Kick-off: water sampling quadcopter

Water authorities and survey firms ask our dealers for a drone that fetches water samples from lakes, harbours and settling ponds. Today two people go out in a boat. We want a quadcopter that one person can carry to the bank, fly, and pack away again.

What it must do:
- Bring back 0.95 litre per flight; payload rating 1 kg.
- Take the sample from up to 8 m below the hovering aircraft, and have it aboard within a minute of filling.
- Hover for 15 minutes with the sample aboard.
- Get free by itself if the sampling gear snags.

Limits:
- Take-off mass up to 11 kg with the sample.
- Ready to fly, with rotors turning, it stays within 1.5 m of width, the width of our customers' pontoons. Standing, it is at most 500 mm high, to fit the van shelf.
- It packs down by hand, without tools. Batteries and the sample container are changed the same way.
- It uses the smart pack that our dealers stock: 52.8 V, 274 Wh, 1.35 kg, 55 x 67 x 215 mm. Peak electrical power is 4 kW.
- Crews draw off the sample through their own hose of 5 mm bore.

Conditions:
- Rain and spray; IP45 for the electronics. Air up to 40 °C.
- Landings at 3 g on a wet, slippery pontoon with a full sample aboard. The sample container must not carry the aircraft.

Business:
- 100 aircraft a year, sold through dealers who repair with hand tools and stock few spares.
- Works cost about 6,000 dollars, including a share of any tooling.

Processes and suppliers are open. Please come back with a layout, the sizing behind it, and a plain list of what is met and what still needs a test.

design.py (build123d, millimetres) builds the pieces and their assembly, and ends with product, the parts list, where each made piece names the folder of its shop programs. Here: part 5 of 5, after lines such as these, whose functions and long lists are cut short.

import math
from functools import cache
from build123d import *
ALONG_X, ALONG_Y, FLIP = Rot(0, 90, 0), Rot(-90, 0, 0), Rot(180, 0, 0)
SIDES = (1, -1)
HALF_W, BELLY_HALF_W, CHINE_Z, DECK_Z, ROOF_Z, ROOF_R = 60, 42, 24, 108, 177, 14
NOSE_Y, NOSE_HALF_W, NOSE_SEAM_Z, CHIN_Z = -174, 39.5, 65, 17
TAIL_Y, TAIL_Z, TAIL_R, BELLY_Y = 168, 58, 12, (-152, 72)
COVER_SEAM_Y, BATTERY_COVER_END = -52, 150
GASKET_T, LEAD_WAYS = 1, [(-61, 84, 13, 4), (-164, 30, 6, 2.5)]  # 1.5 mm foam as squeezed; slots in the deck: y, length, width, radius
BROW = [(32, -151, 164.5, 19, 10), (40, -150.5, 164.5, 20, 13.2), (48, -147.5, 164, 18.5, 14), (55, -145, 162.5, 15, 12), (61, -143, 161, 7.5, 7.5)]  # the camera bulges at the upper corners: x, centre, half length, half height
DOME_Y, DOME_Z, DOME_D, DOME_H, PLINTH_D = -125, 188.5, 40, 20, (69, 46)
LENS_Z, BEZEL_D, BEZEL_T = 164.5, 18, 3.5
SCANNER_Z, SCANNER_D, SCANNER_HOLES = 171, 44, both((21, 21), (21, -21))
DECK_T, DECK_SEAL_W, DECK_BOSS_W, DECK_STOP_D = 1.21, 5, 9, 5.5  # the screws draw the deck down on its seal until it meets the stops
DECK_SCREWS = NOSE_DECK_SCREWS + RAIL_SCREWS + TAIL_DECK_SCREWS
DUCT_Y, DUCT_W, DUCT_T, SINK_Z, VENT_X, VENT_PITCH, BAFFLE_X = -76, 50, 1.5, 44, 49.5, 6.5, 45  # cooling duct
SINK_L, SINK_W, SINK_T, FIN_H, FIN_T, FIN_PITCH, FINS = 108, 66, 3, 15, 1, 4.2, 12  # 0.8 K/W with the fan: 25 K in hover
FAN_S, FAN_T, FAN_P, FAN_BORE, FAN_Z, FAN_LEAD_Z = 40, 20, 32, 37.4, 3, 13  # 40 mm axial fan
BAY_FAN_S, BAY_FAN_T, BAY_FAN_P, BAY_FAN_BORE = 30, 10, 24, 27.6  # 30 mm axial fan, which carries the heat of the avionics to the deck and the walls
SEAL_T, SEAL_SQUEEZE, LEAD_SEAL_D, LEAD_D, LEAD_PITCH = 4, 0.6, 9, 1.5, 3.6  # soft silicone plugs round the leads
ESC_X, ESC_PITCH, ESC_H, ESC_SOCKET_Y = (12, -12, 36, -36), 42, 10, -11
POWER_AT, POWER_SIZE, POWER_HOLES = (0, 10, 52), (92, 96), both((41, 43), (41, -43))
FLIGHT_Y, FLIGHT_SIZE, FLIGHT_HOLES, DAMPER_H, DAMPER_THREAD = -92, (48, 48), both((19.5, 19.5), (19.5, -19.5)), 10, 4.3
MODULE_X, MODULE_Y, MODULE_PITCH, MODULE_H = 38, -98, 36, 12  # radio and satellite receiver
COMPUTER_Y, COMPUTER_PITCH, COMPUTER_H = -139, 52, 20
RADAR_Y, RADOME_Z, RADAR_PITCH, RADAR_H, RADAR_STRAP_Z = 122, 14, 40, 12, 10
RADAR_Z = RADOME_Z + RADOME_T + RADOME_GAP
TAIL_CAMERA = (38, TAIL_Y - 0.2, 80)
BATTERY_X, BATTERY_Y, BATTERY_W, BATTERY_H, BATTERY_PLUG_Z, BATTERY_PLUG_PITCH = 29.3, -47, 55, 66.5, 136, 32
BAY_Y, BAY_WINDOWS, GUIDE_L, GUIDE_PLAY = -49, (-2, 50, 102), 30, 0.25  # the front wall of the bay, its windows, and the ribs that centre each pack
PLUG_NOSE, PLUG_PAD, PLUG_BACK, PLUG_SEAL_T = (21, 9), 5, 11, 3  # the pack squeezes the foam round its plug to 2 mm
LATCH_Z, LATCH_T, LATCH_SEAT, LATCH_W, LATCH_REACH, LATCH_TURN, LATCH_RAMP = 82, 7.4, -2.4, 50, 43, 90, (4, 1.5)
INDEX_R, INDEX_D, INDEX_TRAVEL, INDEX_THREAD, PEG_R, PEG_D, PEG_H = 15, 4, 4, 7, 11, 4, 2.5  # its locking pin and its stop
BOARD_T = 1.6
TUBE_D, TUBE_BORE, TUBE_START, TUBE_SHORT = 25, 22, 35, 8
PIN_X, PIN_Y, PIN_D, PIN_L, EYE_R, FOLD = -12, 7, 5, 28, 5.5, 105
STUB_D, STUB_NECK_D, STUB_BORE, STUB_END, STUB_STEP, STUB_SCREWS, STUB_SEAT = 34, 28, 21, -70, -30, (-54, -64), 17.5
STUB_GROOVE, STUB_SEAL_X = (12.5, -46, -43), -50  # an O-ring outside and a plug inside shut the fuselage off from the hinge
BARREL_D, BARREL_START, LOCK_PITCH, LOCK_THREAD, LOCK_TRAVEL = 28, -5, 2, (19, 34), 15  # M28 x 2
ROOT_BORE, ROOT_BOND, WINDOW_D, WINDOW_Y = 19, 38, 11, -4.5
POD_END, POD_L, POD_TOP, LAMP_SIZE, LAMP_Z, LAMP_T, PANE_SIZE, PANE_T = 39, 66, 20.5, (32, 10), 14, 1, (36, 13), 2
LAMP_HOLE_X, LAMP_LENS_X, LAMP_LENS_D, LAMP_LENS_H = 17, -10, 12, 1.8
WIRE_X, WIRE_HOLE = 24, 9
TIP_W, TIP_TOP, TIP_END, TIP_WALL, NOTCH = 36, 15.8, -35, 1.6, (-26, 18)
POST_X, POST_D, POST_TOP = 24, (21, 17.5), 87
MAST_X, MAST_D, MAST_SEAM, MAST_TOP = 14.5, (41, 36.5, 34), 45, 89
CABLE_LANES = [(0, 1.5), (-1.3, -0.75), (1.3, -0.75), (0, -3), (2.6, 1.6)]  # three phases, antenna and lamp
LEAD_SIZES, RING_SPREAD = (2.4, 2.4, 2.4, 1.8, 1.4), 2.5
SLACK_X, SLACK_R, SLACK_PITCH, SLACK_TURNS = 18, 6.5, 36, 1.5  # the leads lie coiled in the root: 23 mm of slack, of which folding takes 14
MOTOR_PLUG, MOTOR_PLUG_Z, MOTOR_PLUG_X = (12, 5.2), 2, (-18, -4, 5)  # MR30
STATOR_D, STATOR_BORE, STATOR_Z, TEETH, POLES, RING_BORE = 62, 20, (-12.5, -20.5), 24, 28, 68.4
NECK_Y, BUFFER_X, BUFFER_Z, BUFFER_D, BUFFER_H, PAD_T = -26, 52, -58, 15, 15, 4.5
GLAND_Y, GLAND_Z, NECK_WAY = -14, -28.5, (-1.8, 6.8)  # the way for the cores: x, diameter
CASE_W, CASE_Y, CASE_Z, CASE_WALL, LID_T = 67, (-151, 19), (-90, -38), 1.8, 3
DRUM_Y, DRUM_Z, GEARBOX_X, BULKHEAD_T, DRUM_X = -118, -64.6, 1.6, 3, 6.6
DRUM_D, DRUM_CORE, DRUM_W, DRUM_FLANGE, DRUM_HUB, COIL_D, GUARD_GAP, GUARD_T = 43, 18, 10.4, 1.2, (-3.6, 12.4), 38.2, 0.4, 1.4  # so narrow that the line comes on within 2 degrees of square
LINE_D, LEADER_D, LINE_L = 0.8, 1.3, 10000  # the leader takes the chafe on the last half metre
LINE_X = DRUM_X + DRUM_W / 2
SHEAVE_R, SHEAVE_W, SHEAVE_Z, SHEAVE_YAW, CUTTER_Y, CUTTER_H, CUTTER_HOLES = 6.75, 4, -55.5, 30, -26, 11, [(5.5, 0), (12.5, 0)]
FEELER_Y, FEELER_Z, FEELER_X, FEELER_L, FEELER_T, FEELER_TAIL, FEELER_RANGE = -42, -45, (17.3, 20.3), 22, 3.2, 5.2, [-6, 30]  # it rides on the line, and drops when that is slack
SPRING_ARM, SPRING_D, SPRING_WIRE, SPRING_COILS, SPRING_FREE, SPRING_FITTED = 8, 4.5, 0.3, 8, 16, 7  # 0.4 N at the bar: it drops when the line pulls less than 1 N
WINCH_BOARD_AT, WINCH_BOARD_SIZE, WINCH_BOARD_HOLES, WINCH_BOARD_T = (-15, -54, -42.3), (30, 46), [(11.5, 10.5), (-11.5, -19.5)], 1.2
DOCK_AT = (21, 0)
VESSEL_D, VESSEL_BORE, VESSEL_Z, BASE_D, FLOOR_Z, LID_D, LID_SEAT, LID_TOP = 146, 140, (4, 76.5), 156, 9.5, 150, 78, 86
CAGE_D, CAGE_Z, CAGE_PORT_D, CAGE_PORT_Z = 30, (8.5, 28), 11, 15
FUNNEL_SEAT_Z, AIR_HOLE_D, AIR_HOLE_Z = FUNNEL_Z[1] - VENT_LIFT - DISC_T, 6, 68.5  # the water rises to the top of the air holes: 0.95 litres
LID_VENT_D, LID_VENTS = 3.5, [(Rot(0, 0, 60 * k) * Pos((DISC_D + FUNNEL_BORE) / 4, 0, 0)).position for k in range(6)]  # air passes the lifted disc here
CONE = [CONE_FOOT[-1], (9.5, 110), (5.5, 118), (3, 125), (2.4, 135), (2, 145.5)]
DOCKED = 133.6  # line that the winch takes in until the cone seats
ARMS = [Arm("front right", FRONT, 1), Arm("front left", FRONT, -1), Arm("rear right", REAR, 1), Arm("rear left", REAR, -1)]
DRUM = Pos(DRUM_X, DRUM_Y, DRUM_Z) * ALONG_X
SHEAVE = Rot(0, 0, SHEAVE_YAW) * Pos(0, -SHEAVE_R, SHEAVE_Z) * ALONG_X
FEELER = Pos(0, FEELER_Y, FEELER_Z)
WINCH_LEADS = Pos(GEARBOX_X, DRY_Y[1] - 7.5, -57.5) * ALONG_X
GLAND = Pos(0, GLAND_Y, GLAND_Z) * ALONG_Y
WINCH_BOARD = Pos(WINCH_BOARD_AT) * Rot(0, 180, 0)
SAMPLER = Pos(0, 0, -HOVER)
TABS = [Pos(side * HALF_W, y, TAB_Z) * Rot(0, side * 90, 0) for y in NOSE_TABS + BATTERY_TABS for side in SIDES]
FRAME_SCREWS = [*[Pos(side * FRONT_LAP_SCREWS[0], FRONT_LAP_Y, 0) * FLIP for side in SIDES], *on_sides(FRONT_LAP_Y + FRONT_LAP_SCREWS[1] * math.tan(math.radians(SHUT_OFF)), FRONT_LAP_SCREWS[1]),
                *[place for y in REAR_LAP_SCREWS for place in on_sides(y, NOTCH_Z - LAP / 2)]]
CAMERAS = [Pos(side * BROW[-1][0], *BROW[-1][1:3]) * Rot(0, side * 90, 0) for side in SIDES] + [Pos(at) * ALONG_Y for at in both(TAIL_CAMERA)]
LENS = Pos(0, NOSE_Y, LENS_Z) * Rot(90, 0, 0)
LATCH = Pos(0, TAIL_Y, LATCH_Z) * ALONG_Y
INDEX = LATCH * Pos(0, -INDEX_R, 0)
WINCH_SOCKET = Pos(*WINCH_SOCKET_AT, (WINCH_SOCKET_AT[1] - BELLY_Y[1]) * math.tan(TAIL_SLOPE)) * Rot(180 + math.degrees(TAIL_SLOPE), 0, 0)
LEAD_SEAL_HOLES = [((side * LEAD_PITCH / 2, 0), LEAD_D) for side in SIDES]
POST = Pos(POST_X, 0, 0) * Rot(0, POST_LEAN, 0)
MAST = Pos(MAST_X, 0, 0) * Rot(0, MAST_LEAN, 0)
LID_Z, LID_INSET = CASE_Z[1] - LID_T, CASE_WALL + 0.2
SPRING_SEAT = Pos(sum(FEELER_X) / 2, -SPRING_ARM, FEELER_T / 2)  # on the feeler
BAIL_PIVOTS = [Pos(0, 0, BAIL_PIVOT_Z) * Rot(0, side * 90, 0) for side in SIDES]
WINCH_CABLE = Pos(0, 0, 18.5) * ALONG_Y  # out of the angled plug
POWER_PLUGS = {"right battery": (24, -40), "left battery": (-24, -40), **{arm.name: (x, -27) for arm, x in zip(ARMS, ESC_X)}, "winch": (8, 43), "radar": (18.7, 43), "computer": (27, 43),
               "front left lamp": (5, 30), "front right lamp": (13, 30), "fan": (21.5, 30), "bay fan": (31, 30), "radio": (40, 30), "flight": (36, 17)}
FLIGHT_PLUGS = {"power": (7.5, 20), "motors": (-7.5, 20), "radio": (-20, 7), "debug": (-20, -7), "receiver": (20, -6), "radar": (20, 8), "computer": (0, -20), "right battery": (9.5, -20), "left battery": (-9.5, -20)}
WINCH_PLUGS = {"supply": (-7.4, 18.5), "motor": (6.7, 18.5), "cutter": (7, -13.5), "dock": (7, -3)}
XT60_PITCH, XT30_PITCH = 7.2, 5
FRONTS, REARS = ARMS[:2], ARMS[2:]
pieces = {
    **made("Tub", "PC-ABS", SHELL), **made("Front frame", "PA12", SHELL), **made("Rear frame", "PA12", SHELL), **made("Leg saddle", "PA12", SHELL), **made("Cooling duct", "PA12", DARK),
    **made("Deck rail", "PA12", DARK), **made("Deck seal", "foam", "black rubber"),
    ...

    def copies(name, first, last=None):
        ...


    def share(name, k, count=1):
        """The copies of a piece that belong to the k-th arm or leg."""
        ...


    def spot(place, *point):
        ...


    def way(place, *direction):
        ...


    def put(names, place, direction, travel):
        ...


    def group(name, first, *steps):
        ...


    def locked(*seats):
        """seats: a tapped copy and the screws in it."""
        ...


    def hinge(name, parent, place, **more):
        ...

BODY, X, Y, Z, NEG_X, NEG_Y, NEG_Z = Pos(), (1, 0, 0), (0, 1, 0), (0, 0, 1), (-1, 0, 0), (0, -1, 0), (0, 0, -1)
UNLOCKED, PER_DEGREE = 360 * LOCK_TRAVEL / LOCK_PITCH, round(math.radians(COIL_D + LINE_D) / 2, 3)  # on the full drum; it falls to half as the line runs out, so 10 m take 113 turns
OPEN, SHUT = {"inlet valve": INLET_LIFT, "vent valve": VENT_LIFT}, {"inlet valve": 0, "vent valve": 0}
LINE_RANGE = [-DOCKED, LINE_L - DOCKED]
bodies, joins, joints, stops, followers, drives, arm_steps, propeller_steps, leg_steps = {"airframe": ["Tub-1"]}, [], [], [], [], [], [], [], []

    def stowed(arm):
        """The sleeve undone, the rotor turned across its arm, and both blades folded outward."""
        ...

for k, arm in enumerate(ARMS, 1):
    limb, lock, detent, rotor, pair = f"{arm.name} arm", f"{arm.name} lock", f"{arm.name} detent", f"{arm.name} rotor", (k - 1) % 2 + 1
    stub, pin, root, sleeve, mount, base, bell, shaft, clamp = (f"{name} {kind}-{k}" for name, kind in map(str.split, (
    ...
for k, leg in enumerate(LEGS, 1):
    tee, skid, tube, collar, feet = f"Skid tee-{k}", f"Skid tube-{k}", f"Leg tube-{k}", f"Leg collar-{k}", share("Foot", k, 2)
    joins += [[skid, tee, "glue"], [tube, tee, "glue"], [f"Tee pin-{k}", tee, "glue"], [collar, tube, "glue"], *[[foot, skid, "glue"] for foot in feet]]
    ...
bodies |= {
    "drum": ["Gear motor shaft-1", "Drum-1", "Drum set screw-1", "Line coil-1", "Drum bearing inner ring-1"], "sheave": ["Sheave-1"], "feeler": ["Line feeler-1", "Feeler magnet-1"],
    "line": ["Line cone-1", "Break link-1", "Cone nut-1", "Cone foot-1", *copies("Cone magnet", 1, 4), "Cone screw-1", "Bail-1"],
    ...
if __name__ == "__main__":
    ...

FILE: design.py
    joins += [*[[copy, shell, "press"] for copy, shell in zip(copies("Cover insert", 1, 8), ["Nose cover-1"] * 4 + copies("Deck rail", 1, 2) + ["Rear frame-1"] * 2)],
              *[[copy, shell, "press"] for copy, shell in zip([*copies("Plate insert", 1, 4), "Latch insert-1", "Lead seal-1"], ["Front frame-1"] * 2 + ["Tub-1"] * 2 + ["Rear frame-1", "Cooling duct-1"])],
              *[[part, "Tub-1", "glue"] for part in ("Front frame-1", "Rear frame-1", "Leg saddle-1", "Cooling duct-1", "Breather patch-1", *copies("Deck rail", 1, 2))], *[[seal, "Cooling duct-1", "glue"] for seal in copies("Duct wall seal", 1, 2)],
              *[[seal, "Heat sink-1", "glue"] for seal in copies("Duct seal", 1, 2)], ["Deck seal-1", "Deck-1", "glue"], ["Nose gasket-1", "Deck-1", "glue"],
              *[[seal, "Battery cover-1", "glue"] for seal in copies("Plug seal", 1, 2)], *[[f"Battery lead plug-{k}", f"Battery plug-{k}", "press"] for k in (1, 2)], ["Index plunger body-1", "Battery latch-1", "glue"],
              *[[camera, shell, "glue"] for camera, shell in zip(copies("Vision camera", 1, 4), ["Nose cover-1"] * 2 + ["Rear frame-1"] * 2)],
              ["Line coil-1", "Drum-1", "linked"], ["Drum bearing outer ring-1", "Drum bracket-1", "glue"], ["Drum bearing inner ring-1", "Drum-1", "press"], *[[part, "Winch case-1", "glue"] for part in ("Dock switch-1", "Line eye-1", "Guide ring-1")],
              *[[part, "Winch head-1", "glue"] for part in ("Sheave pin-1", "Feeler pin-1", "Winch gland-1", "Winch gasket-1")], *[[part, "Winch head-1", "press"] for part in ("Drum seal-1", "Lead seal-2")], ["Feeler magnet-1", "Line feeler-1", "glue"],
              *[[part, "Cone foot-1", "glue"] for part in (*copies("Cone magnet", 1, 4), "Bail-1")], ["Cone nut-1", "Line cone-1", "glue"], *[[part, "Vessel base-1", "glue"] for part in ("Vessel-1", "Ballast ring-1", "Inlet cage-1")],
              *[[part, "Vessel lid-1", "glue"] for part in ("Vent funnel-1", "Dip tube-1", "Lid seal-1", *copies("Bail pin", 1, 2))], *[[f"Valve disc-{k}", f"Valve stem-{k}", "press"] for k in (1, 2)],
              ["Strainer-1", "Dip tube-1", "glue"], ["Tube sleeve-1", "Dip tube-1", "press"], ["Tube cap-1", "Dip tube-1", "press"]]
    joins += locked(("Winch gear motor-1", copies("Gear motor screw", 1, 4)), ("Drum bracket-1", copies("Drum bracket screw", 1, 2)), ("Drum-1", ["Drum set screw-1"]), ("Latch insert-1", ["Latch screw-1"]), ("Bail-1", ["Cone screw-1"]),
                    ("Heat sink-1", copies("Controller screw", 1, 8)), *[(f"Plate insert-{k}", share("Plate screw", k)) for k in range(1, 5)],
                    *[(part, share("Module screw", k, 2)) for k, part in enumerate(("Satellite receiver-1", "Radio-1", "Vision computer-1"), 1)],
                    *[(f"{buffer}-{k}", [f"{bolt}-{k}", f"{bolt}-{k + 4}"]) for buffer, bolt in (("Rubber buffer", "Buffer screw"), ("Board damper", "Damper screw")) for k in range(1, 5)])
    joints += [
        hinge("drum", "airframe", DRUM * FLIP, range=[round(mm / PER_DEGREE) for mm in LINE_RANGE]), hinge("sheave", "airframe", SHEAVE),
        hinge("feeler", "airframe", FEELER * ALONG_X * Pos(0, 0, sum(FEELER_X) / 2), range=FEELER_RANGE, holds_by="load"),
        {"name": "line", "type": "cord", "on": "airframe", "moves": "line", "at": spot(BODY, 0, 0, SHEAVE_Z), "axis": list(NEG_Z), "range": LINE_RANGE},
        hinge("sampler", "line", SAMPLER * BAIL_PIVOTS[0], slack=True),
        *[{**hinge(valve, "sampler", SAMPLER * Pos(0, 0, z)), "type": "slide", "range": [0, OPEN[valve]], "holds_by": "load"} for valve, z in zip(OPEN, (CAGE_Z[0], FUNNEL_SEAT_Z))],
        hinge("latch", "airframe", LATCH, range=[0, LATCH_TURN], after={"latch pin": INDEX_TRAVEL}, holds_by=["Index plunger pin-1", "Rear frame-1"]),
        {**hinge("latch pin", "latch", INDEX * Pos(0, 0, LATCH_T)), "type": "slide", "range": [0, INDEX_TRAVEL]},
        *[{**hinge(pack, "airframe", Pos(side * BATTERY_X, BATTERY_Y, BATTERY_PLUG_Z) * ALONG_Y), "type": "slide", "range": [0, TAIL_Y - BATTERY_Y], "comes_out": True, "after": {"latch pin": INDEX_TRAVEL, "latch": LATCH_TURN}, "holds_by": ["Battery latch-1", copy]}
          for pack, copy, side in zip(("right battery", "left battery"), copies("Battery", 1, 2), SIDES)]]
    stops += [{"joint": "line", "at": -DOCKED, "between": ["Line cone-1", "Guide ring-1"]},
              *[{"joint": "latch", "at": turn, "between": ["Battery latch-1", "Rear frame-1"]} for turn in (0, LATCH_TURN)], *[{"joint": "feeler", "at": turn, "between": ["Line feeler-1", "Winch head-1"]} for turn in FEELER_RANGE],
              *[{"joint": valve, "at": lift, "between": [disc, part]} for valve, disc, parts in (("inlet valve", "Valve disc-1", ("Vessel base-1", "Inlet cage-1")), ("vent valve", "Valve disc-2", ("Vent funnel-1", "Vessel lid-1")))
                for lift, part in zip((0, OPEN[valve]), parts)]]
    drives.append({"joint": "drum", "by": ["Winch gear motor-1", "Gear motor shaft-1"], "rated": 0.56, "peak": 1.25, "speed": 160 * 6, "brake": True})

    def from_inside(name, places, first, travel, lift):
        """Pieces that go in along their own axis from inside a shell, after coming up or down through its open side."""
        return [{"put": [f"{name}-{n}"], "path": [way(place, 0, 0, -travel), [0, 0, lift]]} for n, place in enumerate(places, first)]

    # Sleeves, bezel and lid are screwed home at the end of their way, tapes and grommet strips are laid by hand, and each lead is drawn in before its cover goes on
    order = [
        {"put": ["Tub-1"]}, put("Radar-1", BODY, Z, DECK_Z), put(copies("Radar screw", 1, 2), BODY, Z, DECK_Z), put("Breather patch-1", BODY, Z, DECK_Z),
        *from_inside("Winch socket", [WINCH_SOCKET], 1, 12, DECK_Z), put("Socket nut-1", WINCH_SOCKET, Z, 10),
        group("rear frame", "Rear frame-1", put("Latch insert-1", BODY, Y, 12), *[put(f"Cover insert-{n}", tab, Z, 8) for n, tab in enumerate(TABS[6:], 7)], *from_inside("Vision camera", CAMERAS[2:], 3, 12, 40)), put("@rear frame", BODY, Z, DECK_Z), put("Front frame-1", BODY, NEG_Y, 20),
        *[put(f"Frame screw-{n}", place, Z, 12) for n, place in enumerate(FRAME_SCREWS, 1)], put("Leg saddle-1", BODY, NEG_Z, 45), put(copies("Saddle screw", 1, 4), BODY, Z, DECK_Z), put(copies("Plate insert", 1, 4), BODY, NEG_Z, 10),
        *[step for k, tab in enumerate(TABS[4:6], 1) for step in (group(f"rail {k}", f"Deck rail-{k}", put(f"Cover insert-{k + 4}", tab, Z, 8)), {"put": [f"@rail {k}"], "path": [way(tab, 0, 0, -2), [0, 0, 15]]})],
        group("duct", "Cooling duct-1", put("Fan-1", BODY, Z, SINK_Z), put("Lead seal-1", BODY, Y, 8), put(copies("Duct wall seal", 1, 2), BODY, Z, 4)),
        put("@duct", BODY, Z, DECK_Z), put(copies("Fan screw", 1, 4), BODY, Z, DECK_Z + 12),
        *leg_steps, *arm_steps,
        group("controllers", "Heat sink-1", put(copies("Speed controller", 1, 4), BODY, Z, 12), put(copies("Controller screw", 1, 8), BODY, Z, 16), put("Duct seal-1", BODY, X, 5), put("Duct seal-2", BODY, NEG_X, 5)),
        put("@controllers", BODY, Z, 90), put(copies("Sink screw", 1, 4), BODY, Z, 80), put("Power board-1", BODY, Z, 60), put(copies("Power board screw", 1, 4), BODY, Z, 70),
        group("deck", "Deck-1", put("Deck seal-1", BODY, NEG_Z, 4), put(["Main edge grommet-1", "Nose edge grommet-1"], BODY, Z, 4), put("Bay fan-1", BODY, NEG_Z, 4), put(copies("Bay fan screw", 1, 2), BODY, Z, 18), put(copies("Bay fan nut", 1, 2), BODY, NEG_Z, 6),
              put(copies("Board damper", 1, 4), BODY, Z, 6), put(copies("Damper screw", 1, 4), BODY, NEG_Z, 8), put("Flight board-1", BODY, Z, 6), put(copies("Damper screw", 5, 8), BODY, Z, 8),
              put(["Satellite receiver-1", "Radio-1"], BODY, Z, 16), put(copies("Module screw", 1, 4), BODY, NEG_Z, 8), put("Vision computer-1", BODY, NEG_Z, 8), put(copies("Module screw", 5, 6), BODY, Z, 20)),
        put("@deck", BODY, Z, 26), put(copies("Deck screw", 1, len(DECK_SCREWS)), BODY, Z, 20),
        group("nose", "Nose cover-1", *[put(f"Cover insert-{n}", tab, Z, 8) for n, tab in enumerate(TABS[:4], 1)], *from_inside("Vision camera", CAMERAS[:2], 1, 14, -100), *from_inside("Nose camera", [LENS], 1, 12, -110),
              put("Camera bezel-1", BODY, NEG_Y, 8), put("Dome seal-1", BODY, NEG_Z, 125), put("Dome-1", BODY, NEG_Z, 150), put("Laser scanner-1", BODY, NEG_Z, 140), put("Heat spreader-1", BODY, NEG_Z, 110), put(copies("Scanner screw", 1, 4), BODY, NEG_Z, 115)),
        group("battery bay", "Battery cover-1", put(copies("Battery plug", 1, 2), BODY, NEG_Y, 22), put(copies("Plug screw", 1, 4), BODY, NEG_Y, 16),
              put(copies("Plug seal", 1, 2), BODY, Y, BATTERY_COVER_END - BAY_Y + 2)),
        put("Nose gasket-1", BODY, Z, 125), put("@battery bay", BODY, Z, 90), *[{"put": [f"Battery lead plug-{k}"], "path": [[0, 0, -7], [side * 45, 0, 0]]} for k, side in enumerate(SIDES, 1)],
        put("@nose", BODY, Z, 72), *[put(copies(name, 1, 4)[first::2], BODY, outward, 10) for name in ("Ear screw", "Cover screw") for first, outward in enumerate((X, NEG_X))],
        group("drum", "Drum-1", put(["Drum bearing outer ring-1", "Drum bearing inner ring-1"], BODY, X, 8)), group("case", "Winch case-1", put("Dock switch-1", BODY, NEG_Z, 20), put("Line eye-1", BODY, Z, 58), put("Guide ring-1", BODY, NEG_Z, 6)),
        group("feeler", "Line feeler-1", put("Feeler magnet-1", BODY, NEG_X, 6)),
        group("winch", "Winch head-1", put("Winch gland-1", BODY, Y, 60), put("Drum seal-1", BODY, X, 35), put("Lead seal-2", BODY, X, 35), put("Winch board-1", BODY, NEG_Z, 50), put(copies("Winch board screw", 1, 2), BODY, NEG_Z, 55),
              put(["Winch gear motor-1", "Gear motor shaft-1"], BODY, NEG_X, 80), put(copies("Gear motor screw", 1, 4), BODY, X, 70),
              put("@drum", BODY, X, 35), put("Drum set screw-1", BODY, NEG_Z, 26), {"put": ["Line coil-1"], "in_place": "wound"}, {"put": ["Drum bracket-1"], "path": [[7, 0, 0], [0, 0, -50]]}, put(copies("Drum bracket screw", 1, 2), BODY, Z, 12),
              put("Sheave-1", BODY, NEG_Z, 50), put("Sheave pin-1", SHEAVE, Z, 70), put("Feeler spring-1", BODY, NEG_Z, 55), put("@feeler", BODY, NEG_Z, 50), put("Feeler pin-1", BODY, X, 20), put("Line cutter-1", BODY, NEG_Z, 50), put(copies("Cutter screw", 1, 2), BODY, Z, 22),
              put("Winch gasket-1", BODY, (-0.6, 0, -0.8), 70), put("@case", BODY, NEG_Z, 55), put(copies("Winch screw", 1, 4), BODY, Z, 22), put(copies("Winch screw", 5, 6), BODY, NEG_Z, 28)),
        *[group(f"hanger {k}", f"Damper hanger-{k}", put(share("Rubber buffer", k, 2), BODY, Z, 40), put(share("Buffer screw", k, 2), BODY, NEG_Z, 10)) for k in (1, 2)],
        group("payload", "@winch", put("@hanger 1", BODY, Y, 30), put("@hanger 2", BODY, NEG_Y, 100), put(copies("Buffer screw", 5, 8), BODY, Z, 25), put("Payload plate-1", BODY, Z, 8), put(copies("Hanger screw", 1, 4), BODY, Z, 12)),
        put("@payload", BODY, NEG_Z, 200), put(copies("Plate screw", 1, 4), BODY, NEG_Z, 80), put("Winch plug-1", WINCH_SOCKET, Z, 12),
        put("Nose bracket-1", BODY, NEG_Y, 40), put(copies("Nose screw", 1, 2), BODY, NEG_Y, 18), put(copies("Bracket screw", 1, 2), BODY, NEG_Z, 12),
        group("inlet valve", "Valve stem-1", put("Valve disc-1", BODY, NEG_Z, 5)), group("vent valve", "Valve stem-2", put("Valve disc-2", BODY, Z, 5)),
        group("vessel", "Vessel base-1", put("Ballast ring-1", BODY, NEG_Z, 6), put("@inlet valve", BODY, Z, 12), put("Inlet cage-1", BODY, Z, 30), put("Vessel-1", BODY, Z, 34)),
        group("vent", "Vent funnel-1", put("@vent valve", BODY, Z, 36)), group("cone foot", "Cone foot-1", put(copies("Cone magnet", 1, 4), BODY, NEG_Z, 6)),
        group("bail", "Bail-1", put("Cone screw-1", BODY, NEG_Z, 42), put("@cone foot", BODY, Z, 20)), group("cone", "Line cone-1", put("Break link-1", BODY, NEG_Z, 44), put("Cone nut-1", BODY, Y, 18)),
        group("lid", "Vessel lid-1", put("Lid seal-1", BODY, NEG_Z, 16), put("@vent", BODY, NEG_Z, 20), put("Dip tube-1", BODY, NEG_Z, 26), put("Tube sleeve-1", BODY, NEG_Z, 22), put("Strainer-1", BODY, NEG_Z, 12), put("Tube cap-1", BODY, Z, 8),
              put("@bail", BODY, Z, 16), put(copies("Bail spacer", 1, 2), BODY, NEG_Z, 14), put("Bail pin-1", BODY, X, 18), put("Bail pin-2", BODY, NEG_X, 18)),
        group("sampler", "@vessel", put("@lid", BODY, Z, 72), put("@cone", BODY, Z, 12)), put("@sampler", BODY, NEG_Z, 20),
        group("latch", "Battery latch-1", put(["Index plunger body-1", "Index plunger pin-1"], BODY, Y, 18)),
        put(copies("Battery", 1, 2), BODY, Y, TAIL_Y - BATTERY_Y + 3), put("@latch", BODY, Y, 10), put("Latch screw-1", BODY, Y, 24), *propeller_steps]

    def cable(d, colour, *points):
        """points: (body, place in the world), or a point on the airframe. Its direction at each follows its neighbours."""
        marks = [point if isinstance(point[0], str) else ("airframe", spot(BODY, *point)) for point in points]
        legs = [(Vector(*b) - Vector(*a)).normalized() for (_, a), (_, b) in zip(marks, marks[1:])]
        return {"d": d, "finish": f"{colour} rubber", "through": [[body, point, [round(v, 3) for v in (a + b).normalized()]] for (body, point), a, b in zip(marks, legs[:1] + legs, legs + legs[-1:])]}

    def power_plug(name, rise, shift=0):
        return POWER_AT[0] + POWER_PLUGS[name][0] + shift, POWER_AT[1] + POWER_PLUGS[name][1], POWER_AT[2] + BOARD_T + rise

    def flight_plug(name, rise, shift=0):
        return FLIGHT_PLUGS[name][0] + shift, FLIGHT_Y + FLIGHT_PLUGS[name][1], DECK_Z + DAMPER_H + BOARD_T + rise

    def winch_plug(name, x=0, y=0):
        return "airframe", spot(WINCH_BOARD, WINCH_PLUGS[name][0] + x, WINCH_PLUGS[name][1] + y, WINCH_BOARD_T + 2)

    def through_arm(arm, lane, until):
        """From the back of the stub through its seal, past the hinge pin, round the coil of slack in the root, and along the tube."""
        y, z = CABLE_LANES[lane]
        limb, across, up = f"{arm.name} arm", WINDOW_Y * arm.folds, 1.15
        start = 18 + 72 * (1, 2, 4, 3, 0)[lane]  # the five leads lie evenly round the coil
        coil = [arm.socket * Rot(start + 60 * n, 0, 0) * Pos(SLACK_X + SLACK_PITCH * n / 6, SLACK_R, 0) for n in range(round(6 * SLACK_TURNS) + 1)]
        return [*[("airframe", spot(arm.socket, x, y * spread, z * spread)) for x, spread in ((STUB_END, up), (STUB_SEAL_X - 2, RING_SPREAD), (STUB_SEAL_X + SEAL_T + 2, RING_SPREAD))],
                ("airframe", spot(arm.socket, -27, y * up + across, z * up)), *[(limb, spot(arm.socket, x, y * up + across, z * up)) for x in (BARREL_START, 2)],
                *[(limb, spot(place)) for place in coil], *[(limb, spot(coil[-1] * Pos(along, -2.5, 2.5))) for along in (10, 24)], (limb, spot(arm.tube, until, y * up, z * up))]

    def to_stub(arm, lane):
        """Across the fuselage to the back of a stub."""
        y, z = CABLE_LANES[lane]
        return "airframe", spot(arm.socket, STUB_END - 9, 1.15 * y, 1.15 * z)

    # Rails, and what hangs on them:
    #   52.8 V, 76 A peak, 25 A in hover: two packs -> blade plugs -> XT60 and 12 AWG pairs -> power board -> XT30 and 16 AWG pairs -> four 40 A speed controllers.
    #     Each pack has its own fuse, pre-charge and output switch, and reports charge, current, cells and temperature to the flight board by CAN. The second switches on only within 0.5 V of the first.
    #     If the packs refuse the charge of a braking rotor, the controllers (100 V) stop braking at 56 V, and two suppressors hold the bus under 80 V at 76 A.
    #   5 V, 1 A: a 100 V converter of its own, behind its own fuse -> flight board (3.3 V regulator) and satellite receiver. Nothing else can pull this rail down.
    #   12 V, 2 A: second converter and fuse -> vision computer with scanner and cameras, radio, bay fan; radar, duct fan and both lamps (switched) behind resettable fuses
    #     Each of the small leads' plugs on the boards has a key of its own, by its series (JST XH, XA or GH), its number of ways or a blocked way. The XT60 and XT30 plugs have none, as they share the 52.8 V rail. The motor plugs at the controllers are alike, and marked with their places.
    #   24 V, 4 A: third converter and fuses -> four-core winch cable (supply, ground, serial link both ways) -> winch board: motor (2.5 A at stall, 3 A fuse); cutter and controller (1.1 A, a 1.5 A fuse of their own)
    #     The second and third converters are 60 V parts, each behind a 100 V switch that opens above 57 V.
    #     Each line of the serial link has 2k2, a 4.7 V clamp and 1k on the power board, so that 24 V on it doesn't harm the flight board.
    #   Rotor motors: three phase leads each, with a plug at the controller and one at the motor; the controller takes a signal lead from the flight board; sensorless, braked electrically.
    #   Winch motor and its encoder: current-limiting bridge and inputs of the winch board, one 6-way lead; cutter: a MOSFET, fired with the motor off; dock switch: an input;
    #     line feeler: a linear Hall sensor, which reads the line's pull and stops the paying out under 1 N. The worm holds the load without power.
    #     A full sampler takes 0.8 A, and the bridge loses 0.4 W; if the encoder stands still for 0.3 s, the controller switches the motor off.
    #     The last 150 mm are wound in at half voltage, so that the cone docks with 32 N at most.
    #   Lost link or low battery: the flight board keeps the rotors running, hovers and winds in the sampler. If the winch stalls, or the dock switch isn't shut in 60 s, it fires the cutter.
    #     Then it flies home and lands. Should the cutter fail, the break link parts.
    #   Stop: only the pilot's held two-stick command, or a detected landing, makes the flight board drop the four signals; each pack has its own off button.
    ESC_TOP, LEAD_WAY, LINE_Z = SINK_Z + SINK_T + ESC_H, LEAD_WAYS[0][0], SHEAVE_Z + SHEAVE_R
    cables = [cable(LEADER_D, "light grey", (LINE_X, DRUM_Y, DRUM_Z + (COIL_D + LINE_D) / 2), (LINE_X, CUTTER_Y - 6, LINE_Z), (LINE_X, CUTTER_Y + 6, LINE_Z),
                    *[("airframe", spot(SHEAVE * Rot(0, 0, -turn), -SHEAVE_R, 0, 0)) for turn in (0, 30, 60, 90)], ("line", spot(SAMPLER, 0, 0, CONE[-1][1])))]
    for pack, side in zip(("right battery", "left battery"), SIDES):
        for colour, pole in (("red", -XT60_PITCH / 2), ("black", XT60_PITCH / 2)):
            x = side * BATTERY_X + pole
            cables.append(cable(3.6, colour, (x, COVER_SEAM_Y - PLUG_PAD - PLUG_BACK / 2, BATTERY_PLUG_Z - 15), (x, LEAD_WAY, DECK_Z - 2), (x - side * 3, -46, 88), power_plug(pack, 18, pole), power_plug(pack, 0, pole)))
        cables.append(cable(1.6, "green", (side * BATTERY_X, COVER_SEAM_Y - PLUG_PAD - PLUG_BACK, BATTERY_PLUG_Z), (side * 27, -78, 139), (side * 13, -104, 137), flight_plug(pack, 8), flight_plug(pack, 0)))
    for arm, x in zip(ARMS, ESC_X):
        limb, side = f"{arm.name} arm", arm.side
        for colour, pole in (("red", -XT30_PITCH / 2), ("black", XT30_PITCH / 2)):
            cables.append(cable(2.4, colour, power_plug(arm.name, 0, pole), power_plug(arm.name, 14, pole), (x + pole, -32, 80), (x + pole, -52, 72), (x + pole, DUCT_Y + 13, ESC_TOP + 8), (x + pole, DUCT_Y + 12, ESC_TOP)))
        pin = 1.25 * (sorted(ESC_X).index(x) - 1.5)
        cables.append(cable(1.2, "white", flight_plug("motors", 0, pin), flight_plug("motors", 6, pin), (pin - 7.5, -66, 131), (pin - 7.5, LEAD_WAY, 124), (pin - 7.5, LEAD_WAY, 100), (x, DUCT_Y + 2, ESC_TOP + 14), (x, DUCT_Y, ESC_TOP)))
        for lane in range(3):
            y, z = CABLE_LANES[lane]
            lead = x + 3 * (lane - 1)
            inside = [(lead * 0.7, -104, ESC_TOP + 10), (lead * 0.7, -116, 50)] if arm.front else [(lead, -80, 82), (lead, -55, 94), (lead * 0.8, -5, 94), (side * 17 + 2 * y, 50, 86 + 2 * z)]
            back, _, front = [(limb, spot(arm.tube, arm.reach + along, 3.5 * (lane - 1), MOTOR_PLUG_Z)) for along in MOTOR_PLUG_X]
            cables.append(cable(LEAD_SIZES[lane], "black", (lead, DUCT_Y + ESC_SOCKET_Y, ESC_TOP + 4), (lead, DUCT_Y + ESC_SOCKET_Y - (3 if arm.front else 0), ESC_TOP + 12), *inside, to_stub(arm, lane), *through_arm(arm, lane, arm.reach - 60), back))
            cables.append(cable(LEAD_SIZES[lane], "black", front, (limb, spot(arm.tip, 15, 2.8 * (lane - 1), 19)), (limb, spot(arm.tip, WIRE_X + z - 1.5, 1.6 * y, 10)), (limb, spot(arm.tip, WIRE_X + z, y, 2)), (limb, spot(arm.tip, WIRE_X + z, y, STATOR_Z[0] + 2.8))))
        unit_x, port = (-MODULE_X if arm.front else MODULE_X), 1.5 * side  # link antennas to the radio, satellite antennas to the receiver
        inside = [(unit_x + port, -75, 90), (side * 4, -106, 70), (side * 4, -116, 50)] if arm.front else [(unit_x + port, -45, 99), (side * 10, 10, 99), (side * 11, 50, 82)]
        post = [(arm.tip, 8, 0, 14), (arm.tip * POST, -1.5, 0, 27), (arm.tip * POST, 0, 0, POST_TOP - 2 - TIP_WALL - 42)] if arm.front else [(arm.tip, 5, 0, 14.5), (arm.tip * MAST, -1, 0, 26), (arm.tip * MAST, 0, 0, MAST_SEAM + 1)]
        past_socket = [(limb, spot(arm.tube, arm.reach + along, 0, RING_SPREAD * CABLE_LANES[3][1])) for along in (-TUBE_SHORT - SEAL_T - 3, -TUBE_SHORT + 1)]
        cables.append(cable(LEAD_SIZES[3], "grey", (unit_x + port, MODULE_Y + 23, DECK_Z + 7), (unit_x + port, -68, DECK_Z + 7), (unit_x + port, LEAD_WAY, DECK_Z - 1), *inside, to_stub(arm, 3), *through_arm(arm, 3, arm.reach - 50), *past_socket,
                            *[(limb, spot(*point)) for point in post]))
        if arm.front:
            lamp = f"{arm.name} lamp"
            cables.append(cable(LEAD_SIZES[4], "blue", power_plug(lamp, 0), power_plug(lamp, 10), (48, -8, 72), (50, -60, 68), (side * 22, -104, 68), (side * 14, -115, 52), to_stub(arm, 4), *through_arm(arm, 4, arm.reach - POD_END - POD_L),
                                (limb, spot(arm.pod, LAMP_HOLE_X - 5, 0, 4)), (limb, spot(arm.pod, LAMP_HOLE_X, 0, 11)), (limb, spot(arm.pod, LAMP_HOLE_X - 1, 0, LAMP_Z + LAMP_T))))

    def up_to_deck(plug, x):
        """From the back of the power board, forward under the deck and up through its lead way."""
        return [power_plug(plug, 0), power_plug(plug, 14), (x, 10, 84), (x, -45, 90), (x, LEAD_WAY, DECK_Z - 3), (x, LEAD_WAY, DECK_Z + 8)]

    COMPUTER_Z, COMPUTER_FRONT, COMPUTER_BACK, RADAR_TOP = DECK_Z - DECK_T - COMPUTER_H / 2, COMPUTER_Y - 21, COMPUTER_Y + 21, RADAR_Z + RADAR_H
    cables += [
        cable(2.4, "black", *up_to_deck("flight", 7.5), (7.5, -62, 128), (7.5, -68, 133), flight_plug("power", 7), flight_plug("power", 0)),
        cable(2, "black", *up_to_deck("radio", -18)[:-1], (-20, -63, DECK_Z + 4), (-29, -70, DECK_Z + 7), (-31, MODULE_Y + 23, DECK_Z + 7)),
        cable(2, "black", power_plug("computer", 0), power_plug("computer", 14), (-19, 10, 82), (-19, -70, 84), (-19, -105, COMPUTER_Z), (-19, COMPUTER_BACK, COMPUTER_Z)),
        cable(2, "black", flight_plug("radio", 0), flight_plug("radio", 7), (-28, FLIGHT_Y + 7, 134), (-36, FLIGHT_Y + 7, 127), (-36, FLIGHT_Y + 7, DECK_Z + MODULE_H)),
        cable(2, "black", flight_plug("receiver", 0), flight_plug("receiver", 7), (28, FLIGHT_Y - 6, 134), (36, FLIGHT_Y - 6, 127), (36, FLIGHT_Y - 6, DECK_Z + MODULE_H)),
        cable(1.6, "black", flight_plug("computer", 0), flight_plug("computer", 7), (0, -124, 132), (-3, -155, 124), (-3, -165, DECK_Z), (-3, -165, COMPUTER_Z + 5), (-3, COMPUTER_FRONT, COMPUTER_Z)),
        cable(1.6, "blue", (-MODULE_X, MODULE_Y - 23, DECK_Z + 7), (-32, -140, DECK_Z + 8), (-13, -160, DECK_Z + 8), (-11, -165, DECK_Z), (-11, -165, COMPUTER_Z + 5), (-11, COMPUTER_FRONT, COMPUTER_Z)),
        cable(1.6, "black", (3, DOME_Y, SCANNER_Z - 22), (3, DOME_Y - 4, 141), (3, -157, 126), (3, -165, DECK_Z), (3, -165, COMPUTER_Z + 5), (3, COMPUTER_FRONT, COMPUTER_Z)),
        cable(1.2, "black", (0, NOSE_Y + 16, LENS_Z), (0, NOSE_Y + 22, LENS_Z - 5), (0, -157, 146), (0, -165, DECK_Z + 10), (0, -165, COMPUTER_Z + 5), (0, COMPUTER_FRONT, COMPUTER_Z)),
        *[cable(1.2, "black", (side * (BROW[-1][0] - 15), *BROW[-1][1:3]), (side * 37, -146, 158), (side * 20, -157, 138), (side * 7, -165, DECK_Z + 8), (side * 7, -165, COMPUTER_Z + 5), (side * 7, COMPUTER_FRONT, COMPUTER_Z)) for side in SIDES],
        *[cable(1.2, "black", (side * TAIL_CAMERA[0], TAIL_CAMERA[1] - 15, TAIL_CAMERA[2]), (side * 32, 138, 80), (side * 5, 104, 84), (side * 2, 80, 86), (side * 2, 10, 100), (side * 24, -72, 98), (side * 24, COMPUTER_BACK, COMPUTER_Z)) for side in SIDES],
        cable(2, "black", (0, RADAR_Y, RADAR_TOP), (0, RADAR_Y - 3, RADAR_TOP + 7), (0, 100, 42), (0, 78, 42), (1, 66, 56), (4, 50, 78), (8, 20, 92), (16, -45, 94), (16, LEAD_WAY, DECK_Z), (17, -64, 128), (20, -76, 135), flight_plug("radar", 8), flight_plug("radar", 0)),
        cable(1.6, "red", (5, RADAR_Y, RADAR_TOP), (5, RADAR_Y - 3, RADAR_TOP + 7), (5, 100, 42), (7, 78, 42), (12, 65, 54), (16, 60, 68), power_plug("radar", 10), power_plug("radar", 0)),
        *[cable(LEAD_D, colour, (pole, DUCT_Y + FAN_S / 2, FAN_LEAD_Z), (pole, DUCT_Y + DUCT_W / 2 + 6, FAN_LEAD_Z), (10 + pole, 0, 30), (20 + pole, 52, 42), (21 + pole, 63, 54), (21 + pole, 58, 68), (21 + pole, 46, 68), power_plug("fan", 7, pole / 3), power_plug("fan", 0, pole / 3))
          for colour, pole in (("red", -LEAD_PITCH / 2), ("black", LEAD_PITCH / 2))],
        cable(1.6, "black", (0, FLIGHT_Y + BAY_FAN_S / 2, 101), (3, -68, 98), (12, -40, 90), (26, 22, 78), power_plug("bay fan", 10), power_plug("bay fan", 0)),
        cable(3, "grey", ("airframe", spot(WINCH_SOCKET, 0, 0, -11)), (-21, 74, 30), (-17, 66, 45), (-12, 63, 60), (-3, 58, 71), power_plug("winch", 13, -1), power_plug("winch", 0)),  # four cores, here and in the next two
        cable(4.2, "black", *[("airframe", spot(WINCH_SOCKET * WINCH_CABLE, 0, 0, along)) for along in (24, 34)], (-17, 50, -32.5), (-12, 39, -34), (-4, 20, -32), *[("airframe", spot(GLAND, 0, 0, along)) for along in (20, -5)]),
        cable(2.6, "grey", ("airframe", spot(GLAND, 0, 0, -5)), (NECK_WAY[0], NECK_Y, GLAND_Z - 6), (NECK_WAY[0] - 0.5, NECK_Y - 0.5, LID_Z), winch_plug("supply", 0, 2)),
        *[cable(1.4, colour, winch_plug("motor", pole, 2), (-23.5 - pole, -27, -46.5), (-23.8 - pole, -23, -50), (-23.5 - pole, -22, DRUM_Z + 9.7 - pole)) for colour, pole in (("red", 1.5), ("black", 0), ("white", -1.5))],
        *[cable(LEAD_D, colour, winch_plug(plug, 2), (-27.5, winch_plug(plug)[1][1] + 4, -47), (-28, -36, -49.5), (-25, -22, -50), (-12, -21, -50), *[("airframe", spot(WINCH_LEADS, *hole, along)) for along in (-2, SEAL_T + 2)], *way_on)
          for (colour, plug, way_on), (hole, _) in zip((("red", "cutter", [(LINE_X, CUTTER_Y + 2, LID_Z - CUTTER_H)]), ("black", "dock", [(17, -14, -68), (*DOCK_AT, CASE_Z[0] + 8), (*DOCK_AT, CASE_Z[0])])), LEAD_SEAL_HOLES)]]

    def flying(step, more):
        return {"move": {**{f"{arm.name} rotor": 1080 * step for arm in ARMS}, **more}, "seconds": 0.8, "steady": True}

    errand = [{"drum": -380}, {"drum": 0}, OPEN, SHUT, {"drum": -380}]
    packed = {joint: angle + 1080 * len(errand) * joint.endswith("rotor") for arm in ARMS for joint, angle in stowed(arm).items()}
    show = [*[flying(step, more) for step, more in enumerate(errand, 1)], {"move": packed, "seconds": 1}, *[{"move": {f"{arm.name} arm": FOLD for arm in pair}, "seconds": 0.8} for pair in (FRONTS, REARS)]]

    product = {
        "name": "Water sampling quadcopter drone", "yearly": 100, "balances": True,
        "pieces": pieces, "bodies": bodies, "joins": joins, "joints": joints, "stops": stops, "followers": followers,
        "couples": [{"follows": "line", "drive": "drum", "ratio": PER_DEGREE, "drum": "Drum-1"}],  # the line turns the sheave too
        "springs": [{"copy": "Feeler spring-1", "from": ["feeler", spot(FEELER * SPRING_SEAT)], "to": ["airframe", spot(FEELER * SPRING_SEAT, 0, 0, SPRING_FITTED)]}],
        "drives": drives, "tools": [{"on": "Vessel-1", "at": spot(SAMPLER, 0, 0, VESSEL_Z[1] / 2), "payload_kg": 1}],
        "cables": cables, "order": order, "show": show,
        "spec": {"grams": 7350,
                 "volts": 52.8, "watts": 4000,
                 "ip": 45,  # of the electronics' bays; the forks of the hinges, the cooling duct, the battery bay and the drum's bay lie outside their seals, and drain
                 "loads": [{"on": "Vessel base-1", "newtons": 3 * 9.5, "way": list(NEG_Z)},  # the sample at 3 g
                           *[{"on": copy, "newtons": 52, "way": list(Z)} for copy in copies("Motor base", 1, 4)],  # peak thrust
                           *[{"on": copy, "newtons": 137, "way": list(Z)} for copy in copies("Skid tee", 1, 2)]],  # a landing at 3 g
                 "flows": [{"of": "water", "bar": 0.02, "in": spot(SAMPLER, 0, 0, 4), "out": spot(SAMPLER, LID_VENTS[0].X, 0, LID_TOP - 1), "open": OPEN, "shut": SHUT, "bore": 3}]},
    }
